We run aerial survey crews who map farmland and quarries from small clearings and travel by van. We need an electric survey drone that takes off and lands vertically but cruises on a wing.

1. Cruise at 75 km/h for at least 2 hours with our mapping camera: 1.2 kg, 106 x 120 x 72 mm over the lens, looking straight down, held by four M3 screws on 60 x 80 mm. Other payloads weigh up to 3 kg.
2. Run on two battery packs that we already own: 22.2 V, 25 Ah, 96 x 176 x 66 mm and 2.6 kg each, giving 44.4 V together.
3. Span 2,450 mm. No packed piece longer than 1,500 mm.
4. One person must rig it in the field with no more than one hex key.
5. Take-off mass 12.5 kg with both packs and the camera.
6. Full lift in hover at least 1.4 times the take-off weight.
7. Carry 3 g in turns and gusts, and land on grass at 0.5 m/s.
8. Protection to IP45; use from -20 to 40 °C in full sun.
9. The flight controls must stay powered if the main fuse opens.
10. We need 100 aircraft a year. The parts that the maker produces itself should cost no more than 2,500 dollars per aircraft.
11. The maker is a plastics and light-metal shop. It has no facilities or staff for composite lay-up.

**Design reasoning**

**Hovering without spoiling the cruise**

The packs and camera already weigh 6.4 kg, over half of the allowed 12.5 kg. My own estimate comes to 13.6 kg, so I size everything for 133 N of weight and keep the excess in view.

I consider tilting two rotors for cruise. That saves a motor, but puts a pivot, an actuator and flexing cables in the path of the lift. I choose four fixed lift rotors and a separate tail pusher. The four motors, controllers and propellers weigh 1.07 kg and are idle in cruise, but nothing has to tilt correctly before landing.

Each rotor supports 33 N in hover. A 432 mm propeller needs about 320 W of ideal power there. One of 330 mm would need 31% more, since ideal power varies inversely with diameter. With 60% rotor efficiency the shaft takes about 540 W. At 7,000 rpm that is 0.73 N m, against the motor's rated 0.8. Full lift is 55 N per rotor, or 220 / 133 = 1.65 times the weight, at an estimated 1.2 N m against 1.4 peak.

The rotors stand 850 mm apart across the span and 845 mm fore and aft. Seen from above, the rear discs clear the wing's trailing edge by about 21 mm. The camera sits at y 462, midway between front and rear rotors, so changing the payload hardly moves the balance. The packs lie ahead at y 252 to balance the tail.

**A wing that fits in a van**

The wing has about 0.63 m² of area. At 75 km/h it needs a lift coefficient of 0.8, which leaves room below a stall near 1.2. A one-piece wing would be 2,450 mm long, so I split it at both roots. A separate centre wing would add another structural joint and still leave two outer panels.

Each panel slides onto two carbon tubes, 20 x 18 and 12 x 10 mm. At 3 g a panel lifts about 178 N, centred half a metre from the root, giving 89 N m. The main tube takes about 84% by stiffness: 75 N m / 270 mm³ = 280 MPa. A 16 x 14 mm tube in its place would take 64 N m and see about 380 MPa. An over-centre latch holds the panel, and the root connector mates as it slides home.

Four detachable arms carry the rotors. Each plugs into a short boom fixed in the wing and is held by a hand-turned M27 collar. A different key angle at each station stops an arm from standing upright in the wrong socket. The front rotor puts 55 N x 0.327 m = 18 N m on the boom's end. A 25 x 23 mm tube has a section modulus of 435 mm³, so the stress is 41 MPa before allowing for holes.

**Skins without lay-up**

Laminated sandwich would be lighter, but the shop cannot make it. Injection tools for panels over a metre long do not suit 100 sets a year or the cost limit. I form ASA sheet in female moulds: 1.1 mm for the fuselage, 0.7 for the wings, 0.8 for the stabiliser, elevator and ailerons. ASA also stands up to sunlight. Crown and keel fall 2° from the centre seam so that each fuselage half releases.

Sheet this thin needs support. Laser-cut plywood ribs and bulkheads set the shape, with carbon tubes along the wing. Where the thin skins must take screws, latches or booms, I bond in a sintered PA12 fitting; this avoids tools for dozens of small shapes. Hatches, cowl, rudder and wing tips are sintered too. Aluminium goes where threads, motor heat or concentrated loads call for it: mounts are milled, couplings and firewall turned, boom tubes sawn. The battery tray and the avionics and camera plates are routed phenolic laminate.

**Tail, controls and landing**

The pusher turns a 380 mm propeller. Cruise should draw about 7 A, or 311 W. At 85% motor efficiency and 6,000 rpm the torque is 0.42 N m, against 0.9 rated.

Four identical servos move the ailerons, elevator and rudder. Rated torque of 0.6 N m through a 15 mm arm and a 20 mm horn gives 0.8 N m at the surface. At 30 m/s and a hinge coefficient of 0.3, the elevator needs about 0.26 N m. Fabric tape makes continuous hinges without pins to align.

The aircraft stands on a sprung 7075 aluminium bow and a skid under the ventral fin. The skid leaves 35 mm under the pusher. I estimate 14 N/mm per leg, so a 0.5 m/s landing puts about 235 N on each. At the bolts, 27 N m on a net 39 x 4 mm section gives 260 MPa, against a yield near 500. Two 9 mm bulkheads take the bow's load; the other six are 3 mm.

**Power and leads**

The packs stand in series behind a 200 A fuse. A separate 7.5 A tap ahead of it feeds the regulators, so the autopilot and servos stay alive if the main fuse opens. Each motor has its own fuse. One nine-contact connector per wing carries two motor supplies, two throttle signals and the aileron servo's leads. Looms are fixed in the open wing frames, and a screwed cover keeps the boom entry within reach. Two silicone hoses join the pitot tube to its sensor.

Motors, controllers, propellers, servos, latches, connectors, autopilot, radio and GNSS receiver are bought.

**Closing the shells and rigging in the field**

Most frames and fittings, and the tail leads, go into the left fuselage half before the right half closes it. The nose is built separately and bonded on by a 9 mm lap. Each wing frame is built on the bench, laid in the lower skin and closed by the upper one.

In the field the packs go in first, to keep the aircraft upright with one wing on. Wings, arms and hatches need no tools. The stabiliser takes two M4 screws, and its control link snaps on. Servos sit behind screwed covers, and the pusher controller comes out with the heat sink. The wing looms are closed in for good, except at the boom entry.

**Check against the brief**

- Cruise and endurance: to be tested. Allowing 20 Ah usable and 2 Ah for hover, about 18 Ah / 7 A = 2.6 hours remain. At 70% propeller efficiency, 7 A covers only 9 N of drag, with four idle rotors in the wind. I must still add up the drag; two hours allow 9 A.
- Payload: the 1.2 kg camera is carried. The 3 kg payload is to be tested: it brings the mass to 15.4 kg, or 151 N, and full lift to 220 / 151 = 1.46 times the weight. Hover then takes 0.73 x 15.4 / 13.6 = 0.83 N m against the rated 0.8, so motor heat must be checked and hover time capped, or a stronger motor fitted; 3 g and landing must be tested at this mass too.
- Packs and voltage: met, two packs in series for 44.4 V.
- Span: met, 2,450 mm. Longest packed piece: met, 1,336 mm from pitot tip to pusher shaft.
- Rigging: met as to tools, with one 3 mm hex key, if propellers and camera stay fitted in transport. One person has yet to try it.
- Take-off mass: missed, at about 13.6 kg. Solid plastic skins and plywood are the price of avoiding lay-up. Will the buyer accept that, or pay for laminated skins made elsewhere, whose saving I must still estimate?
- Full lift: 1.65 times the weight by calculation, at an assumed 60% rotor efficiency; to be tested.
- 3 g: to be tested. The joiner calculation does not prove the whole wing. Spar, sleeve seats and bonds need their own sums.
- Landing: to be tested. The bow has margin. When landing with drift, I estimate 40 MPa in 6 mm plywood, against 45. The two thick bulkheads are therefore 9 mm: 40 x 6 / 9 = 27 MPa, for about 20 g more. Both need inspection after a hard landing.
- IP45: missed. Hatches and couplings are sealed and the motors are bought to IP45, but servo slots, cowl inlets and wing roots only drain. Still to be worked out, and not in the model, are boots that let the servo arms swing up to 34°, seals for the 0.6 mm joints at the wing roots, and one behind the cowl.
- Temperature: to be tested. At -20 °C the sleeve seats shrink unequally, and a wing may need about 100 N to push home. Each 20 K of heat also lengthens a wing skin 2 mm more than its carbon tubes; buckling in full sun is still to be calculated.
- Control power with the main fuse open: met by the separate tap: its 7.5 A covers the regulators' 136 W, or about 3 A, unless a short trips the packs' own protection first.
- Volume and cost: not costed. Reusable forming moulds, flat plywood frames, sintered fittings without tools and ribs shared by both wings serve them. The maker's own parts must still be priced against 2,500 dollars.
- No lay-up: met, except for three glass tapes glued behind the fuselage seams. The shop must agree to them, or formed ASA strips replace them.

With all drives at peak, 164 A flows for seconds, 47 A of it to the pusher. Fuses of 150 and 40 A might open, and an open main fuse drops the aircraft out of hover, so I fit 200 and 60 A. At these peaks the AWG8 battery leads warm by about 2 K a second, and the pusher's AWG12 pair by about 1 K. Two electrical weak spots remain. The battery plugs are rated at 150 A, so the autopilot must cap the total there unless their maker allows more. The packs' protection boards could cut even the tap; I must ask the buyer at what current. The battery plugs and the pusher's plug must be tested at these peaks before the aircraft flies.

design.py (build123d, millimetres) builds the pieces and their assembly, and ends with product, the parts list, where each made piece names the folder of its shop programs. Its other words: bodies: what moves as one, the first standing still; joins: how the copies of a body hold; joints: a tree, each at 0 in the pose drawn; stops: copies that meet at the end of a range; loops: pins that close a linkage; order: each copy with the way it comes from, and how far; show: about six seconds of the product at work; yearly: how many are made in a year; spec: the ratings, loads, sizes and flows of such a product; drives: what moves each axis; tools: tool points with their payload; balances: it walks, flies, swims or balances; harnesses: wires and cables with their ends, holds and runs, cut to length. Part 1 of 4:

FILE: design.py
"""Electric 4+1 VTOL survey drone. x: along the span, left wing positive; y: aft from the nose; z: up from the ground."""
import math
from bisect import bisect
from collections import namedtuple
from functools import cache

from build123d import *


SUB, KEEP = Mode.SUBTRACT, Mode.INTERSECT
X, Y, Z = Vector(1, 0, 0), Vector(0, 1, 0), Vector(0, 0, 1)
SIDES, HANDS = (1, -1), ("Left", "Right")
ACROSS = {"x": (Plane.YZ, X), "y": (Plane.XZ, Y), "z": (Plane.XY, Z)}
FAR = 1500

SHELL, SKIN, STOUT_SKIN = 1.1, 0.7, 0.8  # fuselage; wings; stabiliser and control surfaces
BOND, FIT, LAP, SEAT_PLAY = 0.18, 0.15, 9, 0.4  # bond lines of long seams and of fittings, a lap's length, play in a round seat
WALL, FLANGE, TRIM_R = 1.2, 6, 1.6  # sintered hatches and fittings, their bonding flange, and a routed corner
PLY, THIN_PLY, PLATE, TRAY_T = 3, 2, 2, 3  # plywood frames and ribs, laminate plates and the battery tray
STOUT_PLY = 9  # the two frames that carry the packs and the landing bow
PILOT_2_2, PILOT_2_9, CLEAR_M2, CLEAR_M2_5, CLEAR_M3, CLEAR_M4 = 1.7, 2.3, 2.2, 2.9, 3.4, 4.5

# Pod: y, half width, keel, crown, fullness above and below the waist
WAIST = 222
POD = [(0, 5, 216, 227, 2, 2), (5, 21, 203, 242, 2.3, 2.1), (20, 38, 185, 261, 2.7, 2.3), (50, 54, 165, 279, 3.3, 2.6),
       (90, 67, 151, 293, 3.7, 3), (160, 81, 139, 306, 4.1, 3.4), (280, 91, 132, 315, 4.6, 3.8),
       (400, 95, 129, 313, 5.2, 3.8), (520, 94, 128, 305, 5.3, 3.8), (640, 84, 132, 291, 4.7, 3.6),
       (760, 64, 148, 277, 3.7, 3.2), (880, 47, 170, 265, 3.1, 2.9), (1000, 38, 184, 260, 2.8, 2.8),
       (1165, 32, 193, 257, 2.5, 2.4), (1225, 29, 196, 255, 2.2, 2.2), (1250, 24, 201, 250, 2.1, 2.1)]
POD_DRAFT = 2  # crown and keel fall away from the seam between the halves
NOSE_SEAM, COWL_SEAM, LENGTH, JOGGLE = 276, 1165, 1250, 2
BULKHEADS = dict(nose=52, battery=247, gear=332.5, wing=379, camera=573, deck=640, tail=890, fin=1044.5)
SEAM_TAPE, NOSE_TAPE, CROWN_TAPE, KEEL_TAPE = (20, 0.3), (58, 245), (784, 886), (646, 886)  # width, thickness and runs in y
PITOT_Z, PITOT_OUT = 221, 44
WHIP_Y, WHIP_Z, WHIP_D, RADIO_TOP, RADIO_SCREW_X = 334, 314, 22, 308, 27
PUCK_Y, PUCK_Z, PUCK_D = 764, 275, 28
FUSE_Z, FUSE_SCREW_X, FUSE_TAB = 247, -29, 2

# Hatches, from front to rear: the nose hatch's sill as z, y and corner radius; the left half of the others as x, y and corner radius
NOSE_HATCH = [(259, 64, 10), (289, 266, 9)]
CENTRE_HATCH = [(77, 414, 8.5), (82, 505, 700), (77, 615, 500), (63, 690, 10)]
BELLY_COVER = [(62, 366, 10), (62, 566, 10)]
HATCH_GAP, LEDGE = 0.5, 5.5
# Under each hatch: stations of the cross ribs, and x, y along the left side rib
HATCH_RIBS = [((118, 184, 249), [(42, 80), (60, 118), (68, 184), (68, 256)]),
              ((430, 486, 580, 637), [(66, 425), (71, 505), (66, 615), (53, 675)])]
CROSS_RIB, SIDE_RIB, HATCH_LUG_X = 14, 8, 14
# 3 mm tape lies in a gap of 2, and is drawn 2.7 thick
GASKET, GASKET_FREE, GASKET_W = 2, 2.7, 4
BOLT_Z, BOLT_KNOB, BOLT_TRAVEL, BOLT_PAD = -7, -39, 6, -3
BOLT_SCREWS = [(x, y) for y in (-13, -27) for x in (-4, 4)]
BELLY_SCREWS, BELLY_SEAT = [(x, y) for y in (376, 556) for x in (-25, 25)], 128

# Wing: x, leading edge y, trailing edge y, leading edge z, trailing edge z, thickness, camber
WING_ROOT, WING_END = (107, 356, 664, 258, 251, 40, 14), (1165, 405, 612, 254, 249, 27.5, 9.5)
WING_TIP = [WING_END, (1180, 409, 613, 254, 251, 25, 9.5), (1193, 420, 614, 254, 255, 21, 9.5), (1204, 441, 616, 256, 260, 15, 9),
            (1212, 472, 617, 260, 265, 10, 7), (1219, 522, 619, 266, 270, 5.5, 4), (1225, 586, 620, 273, 275, 1.8, 0.8)]
ROOT_X, ROOT_FACE = WING_ROOT[0], WING_ROOT[0] - 0.6
# Root fillet: share of the chord, and how far it spreads over the pod above and below the root section
FILLET = [(0, 40, 40), (0.02, 31, 39), (0.08, 19, 33), (0.2, 11, 28), (0.4, 6, 26), (0.55, 7, 26), (0.8, 13, 24), (1, 22, 22)]
HEEL_X, HEEL_Y = 96, 656
# Root plate: its web, its depth with the flange, the flange's blunt edge, and the share of the chord that is hollow
ROOT_WEB, ROOT_FLANGE, ROOT_LIP, ROOT_HOLLOW = 2, 10.5, 0.8, 0.93
RIBS = dict(root=111, inner=210, middle=297, boom=375, saddle=446, panel=548, aileron=650, servo=765, horn=885, outer=1008, tip=1132)
# Carbon stringers under the upper skin, by share of the chord, and a tube behind the leading edge's seam
STRINGERS, STRINGER_D, NOSE_TUBE_D = (0.34, 0.51, 0.62), 3, 5
LOOM_Y, LOOM_Z, LOOM_WAY = 515, 264, 14
ACCESS_X, ACCESS_Y, ACCESS_Z, ACCESS, ACCESS_PITCH = 393, 514, 249.3, (25, 76), 68  # cover under the boom's cable ports
SPAR_D, SPAR_ROOT, SPAR_TIP = 16, Vector(108, 436, 276.5), Vector(1018, 436, 263.5)
Joiner = namedtuple("Joiner", "y z d")
MAIN_JOINER, REAR_JOINER, SLEEVE_END, SLEEVE_OVER = Joiner(461, 268, 20), Joiner(559, 262.5, 12), 381, 1.2
# One jig reams the sleeves' seats in ribs and root plates: the pitches agree within 0.1, and the joiners forgive 0.2
SLEEVE_SEATS = [(j.y, j.z, j.d + SLEEVE_OVER + 0.05) for j in (MAIN_JOINER, REAR_JOINER)]
PLUG_Y, PLUG_Z, PLUG_PITCH, PLUG_FLANGE, PLUG_BODY, MATED = 512, 264.5, 47, (53, 12.5), (39, 10), 6.7  # D-sub 9W4 in shell size B
SOCKET_X = RIBS["root"] - MATED - 2
ROOT_PINS = {"A1": (-13.7, 0), "A2": (-6.9, 0), "A3": (6.9, 0), "A4": (13.7, 0),  # aft and up from the middle, in both halves
             "1": (-1.4, 1.4), "2": (1.4, 1.4), "3": (-2.8, -1.4), "4": (0, -1.4), "5": (2.8, -1.4)}
SEAL, SEAL_T, SEAL_FITTED = (66, 22, 7), 4, 2.8
LATCH_Y, LATCH_Z, LATCH_END, LATCH_SCREWS_X, KEEPER_END, KEEPER_X, KEEPER_PITCH = 492, 283.5, 170, (118, 163), 88, 93, 10
LEVER_PIVOT, LOOP_PIVOT, LOOP_NOSE, LEVER_SWING = (125, 4.4), (133, 3.4), (97.5, 4), 100  # x, z; shut, the pull passes 0.9 under the pivot
LOCK_X, LOCK_HEAD, LOCK_Z = 100, 8, MAIN_JOINER.z + (MAIN_JOINER.d + SLEEVE_OVER) / 2 + 9.5  # screw whose tip bears on the main sleeve

# Stabiliser: rows as for the wing. Fins: z, leading edge y, trailing edge y, thickness
STAB_Z, FIN_TOP = 356, 345
STAB_ROOT, STAB_END = (0, 1028, 1246, STAB_Z, STAB_Z, 19, 0), (345, 1113, 1246, STAB_Z, STAB_Z, 12, 0)
STAB_TIP = [STAB_END, (358, 1119, 1245, STAB_Z, STAB_Z, 11, 0), (368, 1131, 1241, STAB_Z, STAB_Z, 8.5, 0),
            (374, 1148, 1230, STAB_Z, STAB_Z, 5, 0), (377, 1172, 1210, STAB_Z, STAB_Z, 2, 0)]
STAB_SCREWS, STAB_SEAT, STAB_HEAD, STAB_FOOT = (1046, 1170), 361.5, 9, 12
FIN_RIB_Z, FIN_NUT_SLOT = FIN_TOP - 3, (7.3, 3.5)  # underside of the fin cap's rib, and the slots under it for ISO 4032 M4 nuts
STAB_SPAR_Y, STAB_SPAR_D, STAB_SPAR_HALF, STAB_RIBS = 1148, 8, 280, dict(inner=136, outer=272)
FIN = [(250, 882, 1234, 54), (257, 889, 1234, 43), (263, 898, 1234, 36), (271, 926, 1233, 30), (280, 957, 1233, 27), (296, 987, 1233, 25),
       (322, 1013, 1233, 23), (FIN_TOP, 1029, 1233, 22)]
VENTRAL = [(30, 1160, 1212, 7), (42, 1136, 1224, 11), (72, 1104, 1227, 14), (103, 1077, 1228, 17), (128, 1048, 1228, 20),
           (157, 1002, 1228, 23), (176, 958, 1229, 26), (200, 925, 1229, 36)]
FIN_FOOT, SKID_Y, SKID_W, SKID_SCREWS = VENTRAL[0][0], (1148, 1226), 30, [(0, 1170), (0, 1186)]  # the pusher clears the ground by 35
SKID_SPAR_Z, SKID_SPAR_T = (110, 182), (2, 10)  # the tail collar's spar in the ventral fin: height and thickness at its tip and at its root
DRAIN_D, DRAIN_Y = 3, 1164.5  # lets rain out of the ventral fin, ahead of the skid's screws
VENTRAL_ROOT = (8.5, 194)  # x and z at which the fin meets the tail cone beside that spar

# Control surfaces and their linkages
AILERON_Y, AILERON_SPAN, AILERON_HORN, AILERON_STUD = 575, (652, 1132), 848, 950
ELEVATOR_Y, ELEVATOR_HALF = 1192, 272
RUDDER_Y, RUDDER_SPAN, RUDDER_HORN, RUDDER_HINGE_X = 1185, (50, 192), 133, 2.2
HINGE_GAP, END_GAP, BEVEL, STRIP_W, STRIP_T = 1, 0.8, 29, 12, 0.5
HINGE_DEPTH, TAIL_HINGE_DEPTH = (skin + BOND + STRIP_T / 2 for skin in (SKIN, STOUT_SKIN))
AILERON_SPAR_Y, ELEVATOR_SPAR_Y = (y - HINGE_GAP / 2 - THIN_PLY for y in (AILERON_Y, ELEVATOR_Y))
SERVO_ARM, HORN_ARM, LINK, ROD_END, ROD_GRIP, BALL_W, BALL_OUT = 15, 20, 55, 14, 6, 5, 7
HORN_SCREWS, HORN_FOOT, HORN_HOLE, HORN_HEAD, NOSE_WALL, RUDDER_WALL = (13, 20), 7, 2.4, 4.8, 1.1, 0.85
COVER_Y, COVER_Z, COVER_IN, COVER_T = (-26, 16), (-39, 19), 5.1, 1
COVER_SCREWS = [(y, z) for y in (-22, 12) for z in (-35, 15)]
SERVO_LEAD, SERVO_LUGS, LUG_T = (0, -22, -26), [(11.2, -12), (-7, -34.2)], 1.5

# Booms and lift drives
BOOM_X, BOOM_Z, BOOM_D, BOOM_BORE, SADDLE_D, SADDLE_WIDE, SADDLE_LONG = 425, 251, 25, 23, 31, (34, 31), (30, 66)
BOOM_ENDS, ROTOR_Y = (367, 662), (40, 885)
BOOM_PORTS, BOOM_PORT_D, BOOM_PORT_RISE = (497, 532), 14, 35
COUPLING_THREAD, COUPLING_MOUTH, COUPLING_BORE, INSERT_BORE, SHANK_D, ARM_START, KEY_Z = 27, 17, 19, 15, 22.9, 24, 7.5
KEY_ANGLES = (45, 135, 225, 315)  # an arm stands upright in its own socket only
BOOM_SCREW_Z, ARM_SCREW_Z, MOUNT_SCREW_Y, CLOCK_HOLE = -18, 58, 50, 3.1  # these screws set each thrust line square to the wing
MOUNT_D, MOUNT_HALF, MOUNT_ROOM, MOUNT_DECK, NECK, MOUNT_BLEND = 56, 15, 53, 3, (30, 64), 6.5
EAR_HALF, EAR_LOW, CLAMP_Z, CLAMP_Y, SLIT = 6, -24, -20, (42, 57), 1.5
ARM_SEAT, NECK_WAY, SLIT_SAW, SLIT_CENTRE = 32, 20, 40, (47, -31)
LID_T, LID_SCREW_X, PHASE_PORT_Y, MOUNT_PORT_D = 1, 24.5, -20, 11
CONTROLLER_T, CONTROLLER_SCREWS = 9.5, [(-13, -3), (13, -3)]
LIFT_PCD, LIFT_HIGH, LIFT_BEARINGS, PROP_PITCH, PROP_HUB, CAP_T = 25, 22, (2, 12), 12, 6, 2
ROTORS = [("front left", 1, 0, 63), ("front right", -1, 0, -26), ("rear left", 1, 1, -46), ("rear right", -1, 1, 37)]  # side, end, blade angle
# Blades: radius, chord, thickness, angle
LIFT_BLADE = [(9, 15, 5, 0), (22, 18, 5, 7), (40, 31, 4, 18), (60, 41, 3.6, 20), (85, 42, 3.2, 16), (120, 37, 2.8, 11),
              (160, 29, 2.2, 8), (195, 19, 1.7, 7), (210, 12, 1.4, 6), (216, 5, 1.2, 6)]
PUSHER_BLADE = [(9, 17, 9, 0), (26, 20, 8, 20), (50, 25, 6, 29), (85, 30, 4.5, 23), (125, 27, 3.4, 16), (160, 20, 2.4, 13),
                (183, 12, 1.7, 11), (190, 6, 1.3, 11)]

# Pusher drive
THRUST_Z, FIREWALL_Y, FIREWALL_D, FIREWALL_LONG, FIREWALL_T = 225, 1186, 54, 18, 3
COWL_SCREW_Y, COWL_SEAT, PUSHER_PCD, PUSHER_PORT = 1177, 33.2, 30, 16
PUSHER_HIGH, PUSHER_BEARINGS, ADAPTER_PCD, ADAPTER_FLANGE, ADAPTER_SEAT, PUSHER_HUB, PUSHER_ANGLE = 46, (2, 35), 22, 4, 36, 12, 14
DRIVE_PINS, DRIVE_PIN, CRUSH_PLATE = [(0, 9), (0, -9)], (2, 8), (6.2, 28, 3)
SINK_X, SINK_Y, SINK_LONG, SINK_HIGH, SINK_BASE, SINK_SCREW_PITCH = -26, 1124, 74, 38, 2.5, 66
SINK_OPENING, SINK_GASKET, SINK_LAND = (58, 31), 2, 1.4
VENT_Y, VENT, VENT_ANGLES = 1205, (30, 5), (25, 42, 59)  # the pusher motor's air inlets

# Equipment
TRAY_Z, TRAY_Y, PACK, PACK_Y, STRAPS_Y, STRAP_W = 151, (152, 352), (96, 176, 66), 252, (196, 232), 20
PACK_ENDS, PACK_POLES, STRAP_T, STRAP_ANCHOR_Y = (PACK_Y - PACK[1] / 2, PACK_Y + PACK[1] / 2), (-34, -20), 1.2, 358
STOPS_Y, STOP_HALF, STOP_TABS = (PACK_ENDS[0] - 1.5 - PLY, PACK_ENDS[1]), 42, (20, 36)
DECK_Z, DECK_Y, DECK_HALF, SPACER, DAMPER, BOARD_T = 220, (376, 676), 66, 6, 10, 1.6
POWER_Y, POWER_SIZE, POWER_HOLES, BATTERY_PADS, STANDBY_PAD = 512, (120, 76), (112, 68), [(-7, -28), (7, -28)], (16, -31)
CARRIER_Y, CARRIER_SIZE, CARRIER_HOLES, CUBE_HOLES = 622, (88, 72), (80, 64), (30, 30)
AVIONICS_DAMPERS, CAMERA_Y, CAMERA_DAMPERS, CAMERA_HOLES = (52, 84), 462, (76, 140), (60, 80)
WINDOW_D, WINDOW_Z = 66, 131.5
GEAR_Y, GEAR_Z, GEAR_T, GEAR_W, GEAR_FLAT, GEAR_ANGLE, GEAR_R, GEAR_TOE, FOOT_HIGH = 337, 123, 4, 48, 44, 60, 24, 20, 4
GEAR_HOLES, TOE_W, GEAR_PAD, GEAR_EDGE_R = (72, 30), 22, (14, GEAR_W, 3), 0.5
GEAR_SEAT, BOW_SEAT_END = GEAR_Z + GEAR_PAD[2], GEAR_Y + GEAR_W / 2 + 2
GEAR_NUT_Z, GEAR_BEAM_Z, BOW_SEAT_HALF = GEAR_SEAT + 6, GEAR_SEAT + 14, GEAR_HOLES[0] / 2 + 8
BEARER_T, BEARER_FOOT, BEARER_REACH = 4, (14, 2), 8  # the bow seat's bearers: thickness, front foot, and top behind the gear bulkhead
POWER_Z = DECK_Z + PLY + SPACER
AVIONICS_Z = DECK_Z + PLY + DAMPER
CARRIER_Z = AVIONICS_Z + PLATE + SPACER
CAMERA_Z = DECK_Z - DAMPER - PLATE
DECK_TIES, TIE_X = (394, 460, 560, 630), 63
OUTLETS = [("J2", "V_FL"), ("J3", "V_FR"), ("J4", "V_RL"), ("J5", "V_RR")]  # on the power board, in the rotors' order
CARRIER_NETS = {"J2": "+5V +5V AMPS VOLTS GND GND", "J3": "+7V4_A +7V4_B +7V4_CAM GND", "J4": "+5V SCL SDA GND", "J5": "+5V TEL_TX TEL_RX GND",
                "J6": "M_FL M_RL AIL_L +7V4_L GND", "J7": "M_FR M_RR AIL_R +7V4_R GND", "J8": "+7V4_CAM TRIG SHOT GND",
                "J9": "+5V GPS_TX GPS_RX SCL SDA ARM GND", "J10": "PUSH GND", "J11": "ELE +7V4_ELE GND", "J12": "RUD +7V4_RUD GND"}


# ---------------------------------------------------------------- features

def frame(origin, z_dir=Z, x_dir=None):
    return Plane(origin=tuple(origin), x_dir=x_dir, z_dir=z_dir).location


def point(place, *xyz):
    return (place * Pos(*xyz)).position


def way(place, direction):
    return point(place, *direction) - place.position


def grid(size, y=0):
    return [(i * size[0] / 2, y + j * size[1] / 2) for j in (-1, 1) for i in (-1, 1)]


def ring(d, count, start=0):
    return [tuple((X * (d / 2)).rotate(Axis.Z, start + 360 * k / count))[:2] for k in range(count)]


def block(xs, ys, zs, mode=Mode.ADD):
    with Locations(tuple(sum(span) / 2 for span in (xs, ys, zs))):
        Box(*(abs(b - a) for a, b in (xs, ys, zs)), mode=mode)


def rod(d, a, b, mode=Mode.ADD):
    a, b = Vector(a), Vector(b)
    with Locations(frame((a + b) / 2, b - a)):
        Cylinder(d / 2, (b - a).length, mode=mode)


def posts(d, z0, z1, spots=((0, 0),), mode=Mode.ADD):
    with Locations(*[(x, y, (z0 + z1) / 2) for x, y in spots]):
        Cylinder(d / 2, abs(z1 - z0), mode=mode)


def outline(corners, radius=0):
    face = Face(Wire.make_polygon([(*c, 0) for c in corners]))
    face = face if face.normal_at().Z > 0 else Face(Wire.make_polygon([(*c, 0) for c in corners[::-1]]))
    return face.fillet_2d(radius, face.vertices()) if radius else face


def oblong(us, vs, radius=0):
    return outline([(us[0], vs[0]), (us[1], vs[0]), (us[1], vs[1]), (us[0], vs[1])], radius)


def disc(d, u, v):
    return Pos(u, v) * Face(Wire.make_circle(d / 2))


def hexagon(flats):
    return outline(ring(flats / math.cos(math.pi / 6), 6))


def prism(face, axis, a, b, mode=Mode.ADD):
    """Extrudes a face drawn in (y, z), (x, z) or (x, y) from a to b along the third axis."""
    plane, along = ACROSS[axis]
    extrude(Pos(along * a) * (plane * face), b - a, dir=along, mode=mode)


def turned(profile, mode=Mode.ADD):
    """Revolves (diameter, z) corners about z."""
    revolve(Plane.XZ * outline([(d / 2, z) for d, z in profile]), Axis.Z, mode=mode)


def other_hand(piece, plane=Plane.YZ):
    with BuildPart() as part:
        add(piece.mirror(plane))
    return part.part


# ---------------------------------------------------------------- lofted forms

def faired(rows, at, spacing=float):
    """The row at a station, on curves that pass through the rows without overshoot."""
    knots = [spacing(r[0]) for r in rows]
    rates = [[(v - u) / (t1 - t0) for u, v in zip(a[1:], b[1:])] for a, b, t0, t1 in zip(rows, rows[1:], knots, knots[1:])]
    slopes = [rates[0], *([2 * p * q / (p + q) if p * q > 0 else 0 for p, q in zip(a, b)] for a, b in zip(rates, rates[1:])), rates[-1]]
    k = min(max(bisect(knots, spacing(at)) - 1, 0), len(rates) - 1)
    h = knots[k + 1] - knots[k]
    t = (spacing(at) - knots[k]) / h
    return (at, *((1 + 2 * t) * (1 - t) ** 2 * a + t * (1 - t) ** 2 * h * p + t * t * (3 - 2 * t) * b + t * t * (t - 1) * h * q
                  for a, b, p, q in zip(rows[k][1:], rows[k + 1][1:], slopes[k], slopes[k + 1])))


def steps(a, b, count):
    return [a + (b - a) * k / (count - 1) for k in range(count)]


@cache
def pod_row(y):
    return faired(POD, y, math.sqrt)


def crown(y):
    return Vector(0, y, pod_row(y)[3])


def pod_ray(y, turn):
    """x + iz on the pod's section, at an angle from the left waist over the crown."""
    _, half, keel, top, above, below = pod_row(y)
    c, s = math.cos(turn), math.sin(turn)
    high, power = (top - WAIST, above) if s > 0 else (WAIST - keel, below)
    reach = (abs(c) ** power + abs(s) ** power) ** (-1 / power)
    return complex(half * c * reach, WAIST + (high - math.tan(math.radians(POD_DRAFT)) * half * abs(c) * reach) * s * reach)


def pod_point(y, turn, inset=0):
    at, along = pod_ray(y, turn), pod_ray(y, turn + 0.001) - pod_ray(y, turn - 0.001)
    out = -1j * along / abs(along)
    return at - out * inset * math.hypot(1, ((pod_ray(y + 0.1, turn) - at) / out).real / 0.1)


def pod_side(y, z, inset=0):
    """The half width at a height."""
    low, high = -math.pi / 2, math.pi / 2
    for _ in range(24):
        turn = (low + high) / 2
        low, high = (turn, high) if pod_point(y, turn, inset).imag < z else (low, turn)
    return pod_point(y, low, inset).real


def spline(points, tangents=None):
    return Edge.make_spline(points, tangents, parameters=list(range(len(points))), scale=False)


def pod_section(y, inset=0):
    edges = []
    for side in SIDES:
        points = [Vector(p.real, y, p.imag) for p in (pod_point(y, side * turn, inset) for turn in steps(0, math.pi, 25))]
        edges.append(spline(points, [Z * (sign * (points[1].Z - points[0].Z)) for sign in SIDES]))
    return Wire(edges)


def pod_stations(inset):
    tip = [inset + y for y in (0, 1, 3, 6)] if inset < 2 else []
    return tip + [11, 18, 27, 39, 54, 72, 92, *range(115, 1216, 25), 1234, LENGTH + bool(inset)]


@cache
def pod(inset=0):
    """The fuselage, or the room that lies inset under its surface."""
    return Solid.make_loft([pod_section(y, inset) for y in pod_stations(inset)])


def foil_side(row, u, side, inset=0):
    """(y, z) on a NACA four-digit section with a 1 mm trailing edge, and the half thickness left there."""
    _, y0, y1, z0, z1, thick, camber = row
    chord = y1 - y0
    half = lambda v: 5 * thick * (0.2969 * v ** 0.5 - 0.126 * v - 0.3516 * v ** 2 + 0.2843 * v ** 3 - 0.1036 * v ** 4) + v / 2
    mean = lambda v: z0 + (z1 - z0) * v + camber * (1 - ((v - 0.4) / (0.4 if v < 0.4 else 0.6)) ** 2)
    slope = lambda f, v: math.atan2(f(v + 1e-6) - f(v), 1e-6 * chord)
    v, h = u + inset * math.sin(slope(half, u)) / chord, half(u) - inset * math.cos(slope(half, u))
    return y0 + v * chord - side * h * math.sin(slope(mean, v)), mean(v) + side * h * math.cos(slope(mean, v)), h


def foil(row, inset=0, upright=False):
    """A section across x, or across z for a fin. An inset one ends where less than its land is left."""
    spot = lambda y, z, _: Vector(z, y, row[0]) if upright else Vector(row[0], y, z)
    spread = lambda t: (1 - math.cos(t)) / 2
    land = {SKIN: 0.4, STOUT_SKIN: 0.12, SHELL: 0.4}.get(inset, 1)
    room = [t for t in steps(0, math.pi, 800) if not inset or foil_side(row, spread(t), 1, inset)[2] > land / 2]
    upper, lower = ([spot(*foil_side(row, spread(t), side, inset)) for t in steps(room[0], room[-1], 14)] for side in SIDES)
    if inset:
        return Wire([spline(upper), Edge.make_line(upper[-1], lower[-1]), spline(lower[::-1]), Edge.make_line(lower[0], upper[0])])
    upper, lower = ([spot(*foil_side(row, t * t, side)) for t in steps(0, 1, 14)] for side in SIDES)
    return Wire([spline(upper[::-1] + lower[1:]), Edge.make_line(lower[-1], upper[-1])])


def surface_z(row, y, side):
    u = 0.5
    for _ in range(12):
        at, z, _ = foil_side(row, u, side)
        u += (y - at) / (row[2] - row[1])
    return z


def wing_row(x):
    return faired([WING_ROOT, WING_END], x)


def stab_row(x):
    return (x, *faired([STAB_ROOT, STAB_END], abs(x))[1:])


def fin_row(rows, z, inset=0):
    """An inset row allows for the sweep of the leading edge and the flare of the root."""
    (_, y0, y1, thick), below, above = (faired(rows, z + dz) for dz in (0, -1, 1))
    sweep_back, flare = (above[1] - below[1]) / 2, (above[3] - below[3]) / 4
    return z, y0 + inset * (math.hypot(1, sweep_back) - 1), y1, 0, 0, thick - 2 * inset * (math.hypot(1, flare) - 1), 0


def panel(row_at, stations, inset=0):
    return Solid.make_loft([foil(row_at(x), inset) for x in stations], ruled=True)


def fairing(rows, inset=0, end=None):
    """A tip; the sections crowd toward its end."""
    start, end = rows[0][0], end or rows[-1][0]
    stations = [(start + (end - start) * (t + 0.6 * t * (1 - t)), 0.7 * inset * t) for t in steps(0, 1, 13)]
    return Solid.make_loft([foil((x, *faired(rows, x + lead)[1:]), inset) for x, lead in stations], ruled=inset > 0)


def fin(rows, inset=0, span=None):
    return Solid.make_loft([foil(fin_row(rows, z, inset), inset, upright=True) for z in steps(*(span or (rows[0][0], rows[-1][0])), 15)])


def fillet_point(u, side, share, inset, turn=0):
    """On the root fillet, from the wing's joint (share 0) to just under the pod's skin (share 1); turn leads it round the trailing edge."""
    on_root = lambda v: complex(*foil_side(WING_ROOT, v * v, math.copysign(1, v))[:2])
    v = side * math.sqrt(u)
    along = on_root(v + 0.002) - on_root(v - 0.002)
    out = 1j * along / abs(along) * complex(math.cos(turn), -math.sin(turn))
    edge = complex(WING_ROOT[2], WING_ROOT[4]) + out / 2 if u == 1 else on_root(v)
    edge += out * (SHELL * u ** 8 - inset)
    at = edge + out * (faired(FILLET, u, math.sqrt)[side] + inset) * share * (0.08 + 0.92 * share)
    standing = ROOT_FACE - pod_side(edge.real, edge.imag, inset)
    return Vector(pod_side(at.real, at.imag, inset) + standing * (1 - share) ** 2 - 0.2 * share, at.real, at.imag)


@cache
def shoulder(inset=0, end=1):
    """The left wing root, which flares into the pod. One that ends short of the whole chord is cut off square."""
    chord = [end * (0.5 * t + 1.4 * t ** 2 - 0.9 * t ** 3) ** 2 for t in steps(0, 1, 21)[:-1]] + [end]
    wires = []
    for share in steps(0, 1, 9):
        nose = [fillet_point(u, side, share, inset) for side, us in ((1, chord[::-1]), (-1, chord[1:])) for u in us]
        tail = [nose[0], *(fillet_point(1, 1, share, inset, math.radians(turn)) for turn in range(27, 150, 27) if end == 1), nose[-1]]
        wires.append(Wire([spline(nose), spline(tail[::-1])]))
    foot = Wire([spline([Vector(30, p.Y, p.Z) for p in points]) for points in (nose, tail[::-1])])
    flare, stem = Shell.make_loft(wires), Shell.make_loft([wires[-1], foot], ruled=True)
    return Solid(Shell([Face(wires[0]), *flare.faces(), *stem.faces(), Face(foot)]))


def trim(cuts):
    """Routs (outline, axis, floor, top) cuts out of a skin."""
    for cut in cuts:
        prism(*cut, SUB)


def half_skin(outside, rooms, side, cuts=()):
    """The skin above or below the parting z = 0, less half of the bond line."""
    with BuildPart() as half:
        add(outside)
        for room in rooms:
            add(room, mode=SUB)
        block((-FAR, FAR), (-FAR, FAR), (side * BOND / 2, side * FAR), KEEP)
        trim(cuts)
    return half.part


# ---------------------------------------------------------------- control linkages

# hinge: x along the hinge line from the horn, y aft, z toward the hinged skin. droop: of its tape and parting. seat: z at both ends of the horn's foot
# servo: z its shaft, y aft; out: the sign of x toward its cover
Control = namedtuple("Control", "hinge span droop seat servo out")


def control(hinge, span, droop, seat, arm_ball, shaft, out):
    """Sets the servo so far ahead of the horn that the standard pushrod joins the two."""
    horn_ball = point(hinge, 0, 0, -HORN_ARM)
    ball = Vector(arm_ball[0], horn_ball.Y, arm_ball[1])
    ball -= Y * math.sqrt(LINK ** 2 - (ball - horn_ball).length ** 2)
    return Control(hinge, span, droop, seat, frame(ball, shaft, Y.cross(shaft)) * Pos(-out * SERVO_ARM, 0, -BALL_OUT), out)


def droop_and_seat(hinge, row):
    _, y, z = hinge.position
    return math.degrees(math.atan2(z - row[4], row[2] - y)), [surface_z(row, y + aft, -1) - z - 0.05 for aft in HORN_SOLE]


def aileron_control():
    inner, outer = (Vector(x, AILERON_Y, surface_z(wing_row(x), AILERON_Y, 1) - HINGE_DEPTH) for x in AILERON_SPAN)
    along, row = (outer - inner).normalized(), wing_row(AILERON_HORN)
    hinge = frame(inner + along * (AILERON_HORN - inner.X), along.cross(Y), along)
    arm_ball = AILERON_HORN, surface_z(row, AILERON_Y - LINK, -1) + COVER_IN + COVER_T - SERVO_ARM
    return control(hinge, [x - AILERON_HORN for x in AILERON_SPAN], *droop_and_seat(hinge, row), arm_ball, along, 1)


def elevator_control():
    row = stab_row(TAIL_ROD_X)
    hinge = frame((TAIL_ROD_X, ELEVATOR_Y, surface_z(stab_row(0.8 * ELEVATOR_HALF), ELEVATOR_Y, 1) - TAIL_HINGE_DEPTH), Z, X)
    return control(hinge, [s * ELEVATOR_HALF - TAIL_ROD_X for s in (-1, 1)], *droop_and_seat(hinge, row), (TAIL_ROD_X, ELEVATOR_ARM_Z), Z, -1)


TAIL_ROD_X, ELEVATOR_ARM_Z, HORN_SOLE = -18, 324, (8, 24)
AILERON, ELEVATOR = aileron_control(), elevator_control()
RUDDER = control(frame((RUDDER_HINGE_X, RUDDER_Y, RUDDER_HORN), X, -Z), [RUDDER_HORN - z for z in RUDDER_SPAN[::-1]],
                 5, (-4.5, -4.5), (TAIL_ROD_X, RUDDER_HORN), -Z, 1)


def bevelled(start, deep=40):
    """All behind a moving surface's nose, in (y, z) about its hinge."""
    lean = deep * math.tan(math.radians(BEVEL))
    return outline([(start, 1.2), (start + lean, deep), (90, deep), (90, -deep), (start + lean, -deep), (start, -1.2)])


def hinge_bar(c, wide, high, past=0):
    with BuildPart() as bar:
        with Locations(c.hinge * Rot(X=-c.droop)):
            block((c.span[0] - past, c.span[1] + past), (-wide / 2, wide / 2), high)
    return bar.part


def hinge_lip(c, grow=0):
    return hinge_bar(c, STRIP_W + 3 + 2 * grow, (-1.3 - grow, 6), 1)


def hinge_slot(c):
    return hinge_bar(c, STRIP_W + 0.6, (-STRIP_T / 2 - 0.15, STRIP_T / 2 + 0.15))


def servo_window(c):
    """Corners of the skin's opening round the cover."""
    return [point(c.servo, c.out * (COVER_IN + COVER_T), COVER_Y[i] + 0.6 * i - 0.3, COVER_Z[j] + 0.6 * j - 0.3) for i, j in ((0, 0), (1, 0), (1, 1), (0, 1))]


def servo_frame(c, room):
    """Cradle, cover seat and screw bosses, bonded behind the skin's opening"""
    with BuildPart() as cradle:
        prism(oblong((COVER_Y[0] - 3, COVER_Y[1] + 3), (COVER_Z[0] - 3, COVER_Z[1] + 3), 5), "x", c.out * (COVER_IN - 2.6), c.out * 12)
        block((-c.out * 6.3, c.out * COVER_IN), (-23.4, 9.4), (-32.4, 1.4))
        block((-c.out * 6.3, c.out * COVER_IN), (-10.2, 10.2), (-1, 7.2))
        for y, z in COVER_SCREWS:
            rod(5.6, (-c.out * 2.5, y, z), (c.out * COVER_IN, y, z))
        for y, z in SERVO_LUGS:
            block((-c.out * 6.3, c.out * COVER_IN), (y - 4.6, y + 4.6), (z - 4.6, z + 4.6))
    with BuildPart() as seat:
        prism(oblong(COVER_Y, COVER_Z, 3), "x", c.out * (COVER_IN - 2.6), c.out * COVER_IN)
    with BuildPart() as fitting:
        add(c.servo * cradle.part)
        add(room, mode=KEEP)
        add(c.servo * seat.part)
        add(servo_pocket(c), mode=SUB)
    return fitting.part


def servo_pocket(c):
    with BuildPart() as pocket:
        prism(oblong((COVER_Y[0] - 0.3, COVER_Y[1] + 0.3), (COVER_Z[0] - 0.3, COVER_Z[1] + 0.3), 3), "x", c.out * COVER_IN, c.out * 14)
        block((-c.out * 5.3, c.out * 6), (-22.2, 8.2), (-31.2, 0.2))
        block((-c.out * 5.3, c.out * 6), (-9, 9), (0.2, 6))
        block((-c.out * 3, c.out * 6), (-26, -21), (SERVO_LEAD[2] - 4.6, SERVO_LEAD[2] + 4.6))
        for y, z in COVER_SCREWS:
            rod(PILOT_2_2, (-c.out * 3, y, z), (c.out * 6, y, z))
        for y, z in SERVO_LUGS:
            block((-c.out * LUG_T / 2, c.out * 6), (y - 3.5, y + 3.5), (z - 3.5, z + 3.5))
            rod(PILOT_2_2, (-c.out * 6.5, y, z), (0, y, z))
    return c.servo * pocket.part


def horn_screw_z(c):
    return round(sum(c.seat) / 2 + 6, 1)


def parting(c):
    return c.hinge * Rot(X=-c.droop)


def moving_surface(c, inset=0, nose=0):
    """An aileron or the elevator, or the room in it, drawn from its hinge line with the parting on z = 0."""
    row_at, stations = (wing_row, (AILERON_SPAN[0] - 5, AILERON_SPAN[1] + 5)) if c is AILERON else (stab_row, (-ELEVATOR_HALF - 5, 0, ELEVATOR_HALF + 5))
    with BuildPart() as surface:
        add(parting(c).inverse() * panel(row_at, stations, inset))
        prism(Rot(Z=c.droop) * bevelled(HINGE_GAP / 2 + inset / math.cos(math.radians(BEVEL)) - nose), "x",
              c.span[0] + END_GAP + inset, c.span[1] - END_GAP - inset, KEEP)
    return surface.part


STUD = Pos(AILERON_STUD - AILERON_HORN, HORN_SCREWS[0], -2.4)  # a screw shuts each aileron's second horn station


def surface_cuts(c, side):
    spots = [(0, y, c.seat[0] if side < 0 else -y * math.tan(math.radians(c.droop))) for y in HORN_SCREWS]
    spots += [tuple(STUD.position)] * (c is AILERON and side > 0)
    return [(disc(HORN_HEAD if side > 0 else HORN_HOLE + 0.4, p.X, p.Y), "z", 0, side * 12) for p in (point(Rot(X=c.droop), *spot) for spot in spots)]


def surface_skin(c, side):
    """The lower skin is a tray with the bevelled nose; the upper one closes it over the hinge tape."""
    room, run_out = moving_surface(c, STOUT_SKIN, 3 * (side > 0)), Pos(0, 2.5, 0.75 if c is AILERON else 0.48)
    return half_skin(moving_surface(c), [room] + [run_out * room] * (side < 0), side, surface_cuts(c, side))


def hard_point(c):
    """Takes the horn's screws between the skins"""
    with BuildPart() as filler:
        block((-7, 7), (0, 27), (-20, 10))
        if c is AILERON:
            x, y, z = STUD.position
            block((0, x), (y - 0.6, y + 0.6), (-20, 10))
            block((x - 4, x + 4), (0, y + 6), (-20, 10))
            posts(PILOT_2_2, -20, 10, [(x, y)], SUB)
            posts(HORN_HEAD, z, 10, [(x, y)], SUB)
        add(Rot(X=-c.droop) * moving_surface(c, STOUT_SKIN + FIT), mode=KEEP)
        add(c.hinge.inverse() * hinge_bar(c, STRIP_W + 1, (-STRIP_T / 2 - 0.05, 3)), mode=SUB)
        posts(HORN_HOLE, -20, 10, [(0, y) for y in HORN_SCREWS], SUB)
        posts(HORN_HEAD, horn_screw_z(c), 10, [(0, y) for y in HORN_SCREWS], SUB)
    return filler.part


@cache
def make_left_upper_aileron_skin():
    return surface_skin(AILERON, 1)


@cache
def make_left_lower_aileron_skin():
    return surface_skin(AILERON, -1)


@cache
def make_left_aileron_block():
    return hard_point(AILERON)


def make_right_upper_aileron_skin():
    return other_hand(make_left_upper_aileron_skin())


def make_right_lower_aileron_skin():
    return other_hand(make_left_lower_aileron_skin())


def make_right_aileron_block():
    return other_hand(make_left_aileron_block())


def make_upper_elevator_skin():
    return surface_skin(ELEVATOR, 1)


def make_lower_elevator_skin():
    return surface_skin(ELEVATOR, -1)


def make_elevator_block():
    return hard_point(ELEVATOR)


def make_rudder():
    c, screws = RUDDER, [(0, y) for y in HORN_SCREWS]
    with BuildPart() as room:
        add(c.hinge.inverse() * fin(VENTRAL, RUDDER_WALL, (45, 195)))
        prism(bevelled(HINGE_GAP / 2 + NOSE_WALL), "x", c.span[0] + END_GAP + 1, c.span[1] - END_GAP - 1, KEEP)
        add(c.hinge.inverse() * hinge_lip(c), mode=SUB)
        block((-7, 7), (0, 27), (-20, 10), SUB)  # hard point for the horn
    with BuildPart() as surface:
        add(c.hinge.inverse() * fin(VENTRAL))
        prism(bevelled(HINGE_GAP / 2), "x", c.span[0] + END_GAP, c.span[1] - END_GAP, KEEP)
        add(room.part, mode=SUB)
        add(c.hinge.inverse() * hinge_slot(c), mode=SUB)
        block((-5.7, 5.7), (0, HORN_SOLE[1] + 0.2), (c.seat[0], -30), SUB)
        posts(HORN_HOLE, -20, 10, screws, SUB)
        posts(HORN_HEAD, horn_screw_z(c), 10, screws, SUB)
        for x in c.span:  # drain holes
            rod(4, (x - 3, 12, -RUDDER_HINGE_X), (x + 3, 12, -RUDDER_HINGE_X), SUB)
    return surface.part


def hinge_strip(c):
    """Aramid tape, bonded into a slot under the skin on each side of the gap"""
    with BuildPart() as strip:
        with BuildSketch():
            Rectangle(c.span[1] - c.span[0] - 4, STRIP_W)
        extrude(amount=STRIP_T)
    return strip.part


def make_aileron_hinge():
    return hinge_strip(AILERON)


def make_elevator_hinge():
    return hinge_strip(ELEVATOR)


def make_rudder_hinge():
    return hinge_strip(RUDDER)


def horn(c):
    """A fork whose bolt lies square under the hinge line"""
    toe, heel = HORN_SOLE
    with BuildPart() as fork:
        prism(outline([*zip(HORN_SOLE, c.seat), (heel, c.seat[0] - HORN_FOOT), (3, -HORN_ARM - 3.5), (-3.5, -HORN_ARM - 3.5),
                       (-3.5, -HORN_ARM + 2.3), (toe, min(6 - HORN_ARM, c.seat[0] - 3.2))], 1.5), "x", -5.5, 5.5)
        block((-BALL_W / 2, BALL_W / 2), (-10, toe - 1), (0, -30), SUB)
        rod(CLEAR_M2, (-6, 0, -HORN_ARM), (6, 0, -HORN_ARM), SUB)
        posts(PILOT_2_2, 0, -30, [(0, y) for y in HORN_SCREWS], SUB)
    return fork.part


def make_aileron_horn():
    return horn(AILERON)


def make_elevator_horn():
    return horn(ELEVATOR)


def make_rudder_horn():
    return horn(RUDDER)


def make_servo_cover():
    with BuildPart() as cover:
        with BuildSketch():
            add(oblong(COVER_Y, COVER_Z, 3))
            with Locations((0, 3.5)):
                SlotOverall(20, 4, mode=SUB)
            with Locations(*COVER_SCREWS):
                Circle(1.2, mode=SUB)
        extrude(amount=COVER_T)
    return cover.part


PUSHROD, ROD_THREAD = LINK - 2 * (ROD_END - ROD_GRIP), 9


def make_pushrod():
    with BuildPart() as pushrod:
        posts(2, 0, PUSHROD)
        chamfer(pushrod.edges().filter_by(GeomType.CIRCLE), 0.2)
    return pushrod.part


# ---------------------------------------------------------------- fuselage

def hatch_outline(half, grow=0):
    """Seen from the side for the nose hatch, and from above for the others."""
    if half is NOSE_HATCH:
        face = outline([(y, z) for z, y, _ in half] + [(y, 340) for _, y, _ in half[::-1]])
    else:
        face = outline([(s * x, y) for s in SIDES for x, y, _ in half[::s]])
    for _, y, radius in half:
        face = face.fillet_2d(radius, [v for v in face.vertices() if abs((v.X if half is NOSE_HATCH else v.Y) - y) < 1e-6])
    return Face(face.outer_wire().offset_2d(grow)) if grow else face


def hatch_column(half, grow):
    with BuildPart() as column:
        prism(hatch_outline(half, grow), *(("x", -120, 120) if half is NOSE_HATCH else ("z", 110, 180) if half is BELLY_COVER else ("z", 262, 330)))
    return column.part


def hatch_layer(half, grow, depth):
    """All within the grown outline that lies above a depth under the skin."""
    with BuildPart() as layer:
        add(hatch_column(half, grow))
        add(pod(depth), mode=SUB)
    return layer.part


def hatch_frame(half):
    """A flange that is bonded under the skin of both halves, and the ledge for the gasket"""
    with BuildPart() as under_flange:
        add(hatch_column(half, FLANGE + 1))
        add(hatch_column(half, WALL), mode=SUB)
        add(pod(SHELL + FIT + WALL), mode=KEEP)
    add(hatch_column(half, FLANGE))
    add(hatch_column(half, -LEDGE), mode=SUB)
    add(pod(SHELL + BOND), mode=KEEP)
    add(pod(2 * WALL + GASKET), mode=SUB)
    add(under_flange.part, mode=SUB)
    add(hatch_layer(half, 0, WALL + GASKET), mode=SUB)


def hatch_skin(half):
    add(hatch_column(half, -HATCH_GAP))
    add(pod(), mode=KEEP)
    add(pod(WALL), mode=SUB)


def hatch_end(edge, inward):
    """On the crown at a hatch's edge, with y pointing out of the hatch."""
    along = (crown(edge) - crown(edge + inward)).normalized()
    across = X * math.copysign(1, along.Y)
    return frame(crown(edge), across.cross(along), across)


BOLTS = [hatch_end(NOSE_HATCH[0][1], 42), hatch_end(CENTRE_HATCH[-1][1], -42)]
TONGUES = [hatch_end(NOSE_HATCH[-1][1], -15), hatch_end(CENTRE_HATCH[0][1], 15)]
BOLT_SCREWS_USED = [BOLT_SCREWS, BOLT_SCREWS[:2]]


def bolt_keeper(place):
    """A cone leads the bolt in, and the gasket lifts it against the top of its hole"""
    with Locations(place):
        block((-6, 6), (-LEDGE + 0.5, 0.5), (BOLT_Z - 3.5, -WALL - GASKET - 0.6))
        rod(3.6, (0, -8, BOLT_Z - 0.25), (0, 1, BOLT_Z - 0.25), SUB)
        with Locations(frame((0, -LEDGE + 1, BOLT_Z - 0.25), Y)):
            Cone(2.6, 1.8, 1.4, mode=SUB)


def pod_length(y0, y1, inset=0):
    block((-120, 120), (y0, y1), (0, 400))
    add(pod(inset), mode=KEEP)


@cache
def nose(inset=0, end=NOSE_SEAM + LAP):
    """The nose steps in at its seam, to a lap that is bonded into the fuselage."""
    knee, step = NOSE_SEAM - JOGGLE - inset / 3, inset + SHELL + BOND
    with BuildPart() as body:
        add(Solid.make_loft([pod_section(y, inset) for y in pod_stations(inset) if y < knee - 12] + [pod_section(knee, inset)]))
        lap = [Pos(Y=y - NOSE_SEAM) * pod_section(NOSE_SEAM, step) for y in (knee + JOGGLE, end + inset)]
        add(Solid.make_loft([pod_section(knee, inset), *lap], ruled=True))
    return body.part


def nose_cuts(s):
    return [(hatch_outline(NOSE_HATCH), "x", 0, s * 120), (disc(6 + SEAT_PLAY, 0, PITOT_Z), "y", 4, -1)]


@cache
def make_left_nose_shell():
    with BuildPart() as shell:
        add(nose())
        add(nose(SHELL), mode=SUB)
        block((BOND / 2, FAR), (-FAR, FAR), (0, FAR), KEEP)
        trim(nose_cuts(1))
    return shell.part


def make_right_nose_shell():
    return other_hand(make_left_nose_shell())


def make_pitot_seat():
    with BuildPart() as seat:
        add(Solid.make_loft([pod_section(y, SHELL + FIT) for y in (2, 3, 5)]))
        rod(12, (0, 4, PITOT_Z), (0, 10, PITOT_Z))
        rod(6 + SEAT_PLAY, (0, 0, PITOT_Z), (0, 10, PITOT_Z), SUB)
    return seat.part


@cache
def fuselage(inset=0, start=NOSE_SEAM):
    """The pod behind the nose, with the left wing's shoulder and both fins."""
    with BuildPart() as body:
        pod_length(start - inset, LENGTH - 5, inset)
        for solid in (shoulder(inset), fin(FIN, inset), fin(VENTRAL, inset)):
            add(solid)
    return body.part


def cowl_bay(grow=0):
    _, _, keel, top, *_ = pod_row(COWL_SEAM)
    return oblong((COWL_SEAM - grow, LENGTH + 10), (keel - 0.8 - grow, top + 0.8 + grow), 4.5 + grow)


def rudder_bay(grow=0):
    return oblong((RUDDER_Y - HINGE_GAP / 2 - grow, LENGTH), (RUDDER_SPAN[0] - grow, RUDDER_SPAN[1] + 8), TRIM_R)


def elevator_way(grow=0):
    """The fin's top falls away behind the hinge."""
    return outline([(ELEVATOR_Y - 23, FIN_TOP + 6 - grow), (LENGTH, FIN_TOP - 17 - grow), (LENGTH, FIN_TOP + 12), (ELEVATOR_Y - 23, FIN_TOP + 12)], TRIM_R)


def sink_window(grow=0):
    return Pos(SINK_Y, THRUST_Z) * oblong(*((-size / 2 - 0.7 - grow, size / 2 + 0.7 + grow) for size in (SINK_LONG, SINK_HIGH)), TRIM_R + grow)


def bow_window(grow=0):
    return Pos(0, GEAR_Y) * oblong(*((-size / 2 - grow, size / 2 + grow) for size in (2 * BOW_SEAT_HALF, GEAR_W)), 3 + grow)


def shoulder_heel(grow=0):
    """The last of the shoulder's trailing edge is too thin to form, and is let in as a solid piece"""
    return oblong((HEEL_Y - grow, WING_ROOT[2] + 16), (WING_ROOT[4] - 6.5, WING_ROOT[4] + 9), 4.2 + grow)


def latch_slot(x0, x1):
    return oblong((x0, x1), (LATCH_Y - 9, LATCH_Y + 9), TRIM_R)

def fuselage_cuts(s):
    """The openings of the left (1) or right (-1) half."""
    bay, middle = (RUDDER_Y - HINGE_GAP / 2, LENGTH), RUDDER_HORN  # its upper part takes a longer cutter
    beside = [(face, 0) for face in (cowl_bay(), oblong(bay, (middle, THRUST_Z), 4.5), oblong(bay, (RUDDER_SPAN[0], middle + 10), TRIM_R), elevator_way())]
    beside += [(shoulder_heel(), HEEL_X)]
    if s < 0:
        beside += [(sink_window(), 22), *((outline([(p.Y, p.Z) for p in servo_window(c)], 3.3), 3) for c in (ELEVATOR, RUDDER))]
    above = [(hatch_outline(CENTRE_HATCH), 270), (latch_slot(s * KEEPER_END, s * 112), LATCH_Z), (disc(LOCK_HEAD, s * LOCK_X, MAIN_JOINER.y), 286),
             (disc(WHIP_D + 0.6, 0, WHIP_Y), 311), (disc(7.6, s * RADIO_SCREW_X, WHIP_Y), 311), (disc(PUCK_D + 0.6, 0, PUCK_Y), 272)]
    below = [(hatch_outline(BELLY_COVER), 142), (bow_window(0.3), 138)]
    return ([(face, "x", s * x, s * 120) for face, x in beside] + [(face, "z", z, 330) for face, z in above]
            + [(face, "z", z, 110) for face, z in below])


@cache
def fuselage_moulding():
    with BuildPart() as half:
        add(fuselage())
        add(fuselage(SHELL), mode=SUB)
        block((BOND / 2, FAR), (0, FAR), (FIN_FOOT + FIT, FAR), KEEP)
    return half.part


def fuselage_shell(s):
    with BuildPart() as shell:
        add(fuselage_moulding() if s > 0 else fuselage_moulding().mirror(Plane.YZ))
        trim(fuselage_cuts(s))
    return shell.part


def make_left_fuselage_shell():
    return fuselage_shell(1)


def make_right_fuselage_shell():
    return fuselage_shell(-1)


def seam_tape(run, side):
    """Glass tape behind the seam of the halves, in the crown (1) or the keel (-1)"""
    with BuildPart() as tape:
        block((-SEAM_TAPE[0] / 2, SEAM_TAPE[0] / 2), run, (WAIST, WAIST + side * 100))
        add(pod(SHELL + 0.05), mode=KEEP)
        add(pod(SHELL + 0.05 + SEAM_TAPE[1]), mode=SUB)
    return tape.part


def make_nose_hatch_frame():
    with BuildPart() as rim:
        hatch_frame(NOSE_HATCH)
        bolt_keeper(BOLTS[0])
    return rim.part


def make_centre_hatch_frame():
    with BuildPart() as rim:
        hatch_frame(CENTRE_HATCH)
        block((2.5 - KEEPER_END, KEEPER_END - 2.5), (0, FAR), (0, FAR), KEEP)
        bolt_keeper(BOLTS[1])
    return rim.part


def make_belly_frame():
    with BuildPart() as bosses:
        with Locations(*[(x, y + math.copysign(2, y - CAMERA_Y), 132) for x, y in BELLY_SCREWS]):
            Box(9, 14, 14)
        add(pod(WALL + GASKET + 0.4), mode=KEEP)
        posts(4.6, BELLY_SEAT + 4, 136, BELLY_SCREWS)
    with BuildPart() as rim:
        hatch_frame(BELLY_COVER)
        add(bosses.part)
        block((-FAR, FAR), (0, BOW_SEAT_END + SEAT_PLAY), (0, FAR), SUB)
        posts(PILOT_2_2, 120, 140, BELLY_SCREWS, SUB)
    return rim.part


def make_bow_seat():
    """Bridges the keel under the gear bulkhead, and holds the landing bow's nuts. Two bearers run under the tray to the
    battery bulkhead, so that the two frames take the drag on the feet as a couple"""
    nose_end, top = BULKHEADS["battery"] + STOUT_PLY + FIT, TRAY_Z - FIT
    slot, past_lap = (BULKHEADS["gear"] - FIT, BULKHEADS["gear"] + STOUT_PLY + FIT), NOSE_SEAM + LAP + JOGGLE
    with BuildPart() as plug:
        prism(bow_window(-0.1), "z", GEAR_SEAT, GEAR_BEAM_Z)
        add(pod(), mode=KEEP)
    with BuildPart() as hollow:
        pod_length(NOSE_SEAM, CAMERA_Y, 2 * WALL + 0.6)
        block((-60, 60), slot, (GEAR_SEAT, GEAR_BEAM_Z), SUB)
    with BuildPart() as bearers:
        side = outline([(nose_end, GEAR_BEAM_Z), (past_lap, GEAR_BEAM_Z), (past_lap + LAP, GEAR_SEAT), (BOW_SEAT_END, GEAR_SEAT),
                        (BOW_SEAT_END, GEAR_BEAM_Z), (slot[1] + BEARER_REACH, top), (nose_end, top)])
        for x in (s * (BOW_SEAT_HALF - 1) for s in SIDES):
            prism(side, "x", x - BEARER_T / 2, x + BEARER_T / 2)
            block((x - BEARER_FOOT[0] / 2, x + BEARER_FOOT[0] / 2), (nose_end, nose_end + BEARER_FOOT[1]), (GEAR_BEAM_Z + 1, top))
        block((-FAR, FAR), slot, (GEAR_BEAM_Z, FAR), SUB)
        prism(outline([(slot[0], top - 1), (slot[1], top - 1), (slot[1] + 1, top), (slot[0] - 1, top)]), "x", -60, 60, SUB)  # lead-in
        add(pod(SHELL + FIT), mode=KEEP)
    with BuildPart() as seat:
        prism(bow_window(FLANGE), "z", GEAR_SEAT, GEAR_BEAM_Z)
        add(pod(SHELL + FIT), mode=KEEP)
        add(plug.part)
        add(hollow.part, mode=SUB)
        add(bearers.part)
        block((-FAR, FAR), (BOW_SEAT_END, FAR), (0, FAR), SUB)
        for x, _ in grid(GEAR_HOLES)[:2]:
            prism(oblong((x - 8, x + 8), (GEAR_Y - GEAR_W / 2, GEAR_Y + GEAR_W / 2), 3), "z", GEAR_SEAT, GEAR_NUT_Z + 5)
        posts(CLEAR_M4, GEAR_SEAT, GEAR_NUT_Z, grid(GEAR_HOLES, GEAR_Y), SUB)
        for spot in grid(GEAR_HOLES, GEAR_Y):
            prism(Pos(*spot) * hexagon(7.3), "z", GEAR_NUT_Z, GEAR_BEAM_Z, SUB)
    return seat.part


def make_antenna_pad():
    screws = [(s * RADIO_SCREW_X, WHIP_Y) for s in SIDES]
    with BuildPart() as pad:
        prism(oblong((-33, 33), (WHIP_Y - 14, WHIP_Y + 14), 8), "z", RADIO_TOP, 320)
        add(pod(SHELL + FIT), mode=KEEP)
        posts(WHIP_D, RADIO_TOP, WHIP_Z, [(0, WHIP_Y)])
        posts(7, RADIO_TOP, WHIP_Z, screws)
        posts(6.5, RADIO_TOP, WHIP_Z, [(0, WHIP_Y)], SUB)  # SMA bulkhead socket
        posts(CLEAR_M3, RADIO_TOP, WHIP_Z, screws, SUB)
    return pad.part


def make_puck_pad():
    with BuildPart() as pad:
        posts(PUCK_D + 2 * FLANGE, PUCK_Z - 3, 290, [(0, PUCK_Y)])
        add(pod(SHELL + FIT), mode=KEEP)
        posts(PUCK_D, PUCK_Z - 3, PUCK_Z, [(0, PUCK_Y)])
        posts(PUCK_D + 0.6, PUCK_Z, 290, [(0, PUCK_Y)], SUB)
        posts(8.3, 265, 290, [(0, PUCK_Y)], SUB)
    return pad.part


def seal_outline():
    return oblong((-SEAL[0] / 2, SEAL[0] / 2), (-SEAL[1] / 2, SEAL[1] / 2), SEAL[2])


@cache
def make_left_root_plate():
    """Closes the shoulder, and carries the sleeves, the wing's socket and the latch's keeper. The fuselage
    hangs on its flange, which follows the flare and laps the skin all round"""
    screws = [PLUG_Y + k * PLUG_PITCH / 2 for k in SIDES]
    with BuildPart() as hollow:
        block((90, ROOT_FACE - ROOT_WEB), (300, HEEL_Y), (220, 305))
        add(shoulder(SHELL + BOND + WALL, ROOT_HOLLOW), mode=KEEP)
    with BuildPart() as web:
        block((ROOT_FACE - ROOT_FLANGE + ROOT_LIP, 110), (300, HEEL_Y), (220, 305))
        add(shoulder(SHELL + BOND), mode=KEEP)
        extrude(web.faces().sort_by(Axis.X)[0], ROOT_LIP, dir=-X)
        add(hollow.part, mode=SUB)
    with BuildPart() as plate:
        block((SOCKET_X - 6, 110), (PLUG_Y - 29, PLUG_Y + 29), (PLUG_Z - 9, PLUG_Z + 9))
        for y in screws:
            rod(6.4, (SOCKET_X - 9, y, PLUG_Z), (SOCKET_X, y, PLUG_Z))
        block((KEEPER_END - 2, 110), (LATCH_Y - 12, LATCH_Y + 12), (LATCH_Z - 7, LATCH_Z + 6))
        block((94, 110), (MAIN_JOINER.y - 6, MAIN_JOINER.y + 6), (MAIN_JOINER.z, 300))
        for j in (MAIN_JOINER, REAR_JOINER):
            rod(j.d + 7, (90, j.y, j.z), (110, j.y, j.z))
        add(shoulder(SHELL + SEAT_PLAY), mode=KEEP)
        add(web.part)
        prism(Pos(PLUG_Y, PLUG_Z) * seal_outline(), "x", ROOT_FACE - 1, RIBS["root"] - SEAL_FITTED)  # land for the connector's seal
        for y, z, d in SLEEVE_SEATS:
            rod(d, (80, y, z), (110, y, z), SUB)
        block((SOCKET_X, 110), (PLUG_Y - 27.3, PLUG_Y + 27.3), (PLUG_Z - 7, PLUG_Z + 7), SUB)
        block((90, 110), (PLUG_Y - 20, PLUG_Y + 20), (PLUG_Z - 5.5, PLUG_Z + 5.5), SUB)
        prism(latch_slot(KEEPER_END, 112), "z", LATCH_Z, 310, SUB)
        posts(PILOT_2_9, MAIN_JOINER.z, 300, [(LOCK_X, MAIN_JOINER.y)], SUB)
        posts(LOCK_HEAD - 2, LOCK_Z, 300, [(LOCK_X, MAIN_JOINER.y)], SUB)
        for y in screws:
            rod(PILOT_2_9, (90, y, PLUG_Z), (105, y, PLUG_Z), SUB)
        posts(PILOT_2_2, LATCH_Z - 7.5, 300, [(KEEPER_X, LATCH_Y + k * KEEPER_PITCH / 2) for k in SIDES], SUB)
    return plate.part


@cache
def make_left_shoulder_heel():
    with BuildPart() as heel:
        prism(shoulder_heel(-FIT), "x", HEEL_X + FIT, 110)
        add(shoulder(), mode=KEEP)
    return heel.part


def make_right_shoulder_heel():
    return other_hand(make_left_shoulder_heel())


def make_right_root_plate():
    return other_hand(make_left_root_plate())


PUSHER, SINK = frame((0, FIREWALL_Y, THRUST_Z), Y, X), frame((SINK_X, SINK_Y, THRUST_Z), -X, Y)
COWL_SCREWS = [frame(Vector(x, COWL_SCREW_Y, THRUST_Z + z), (x, 0, z)) for x, z in ring(2 * COWL_SEAT, 4, 45)]
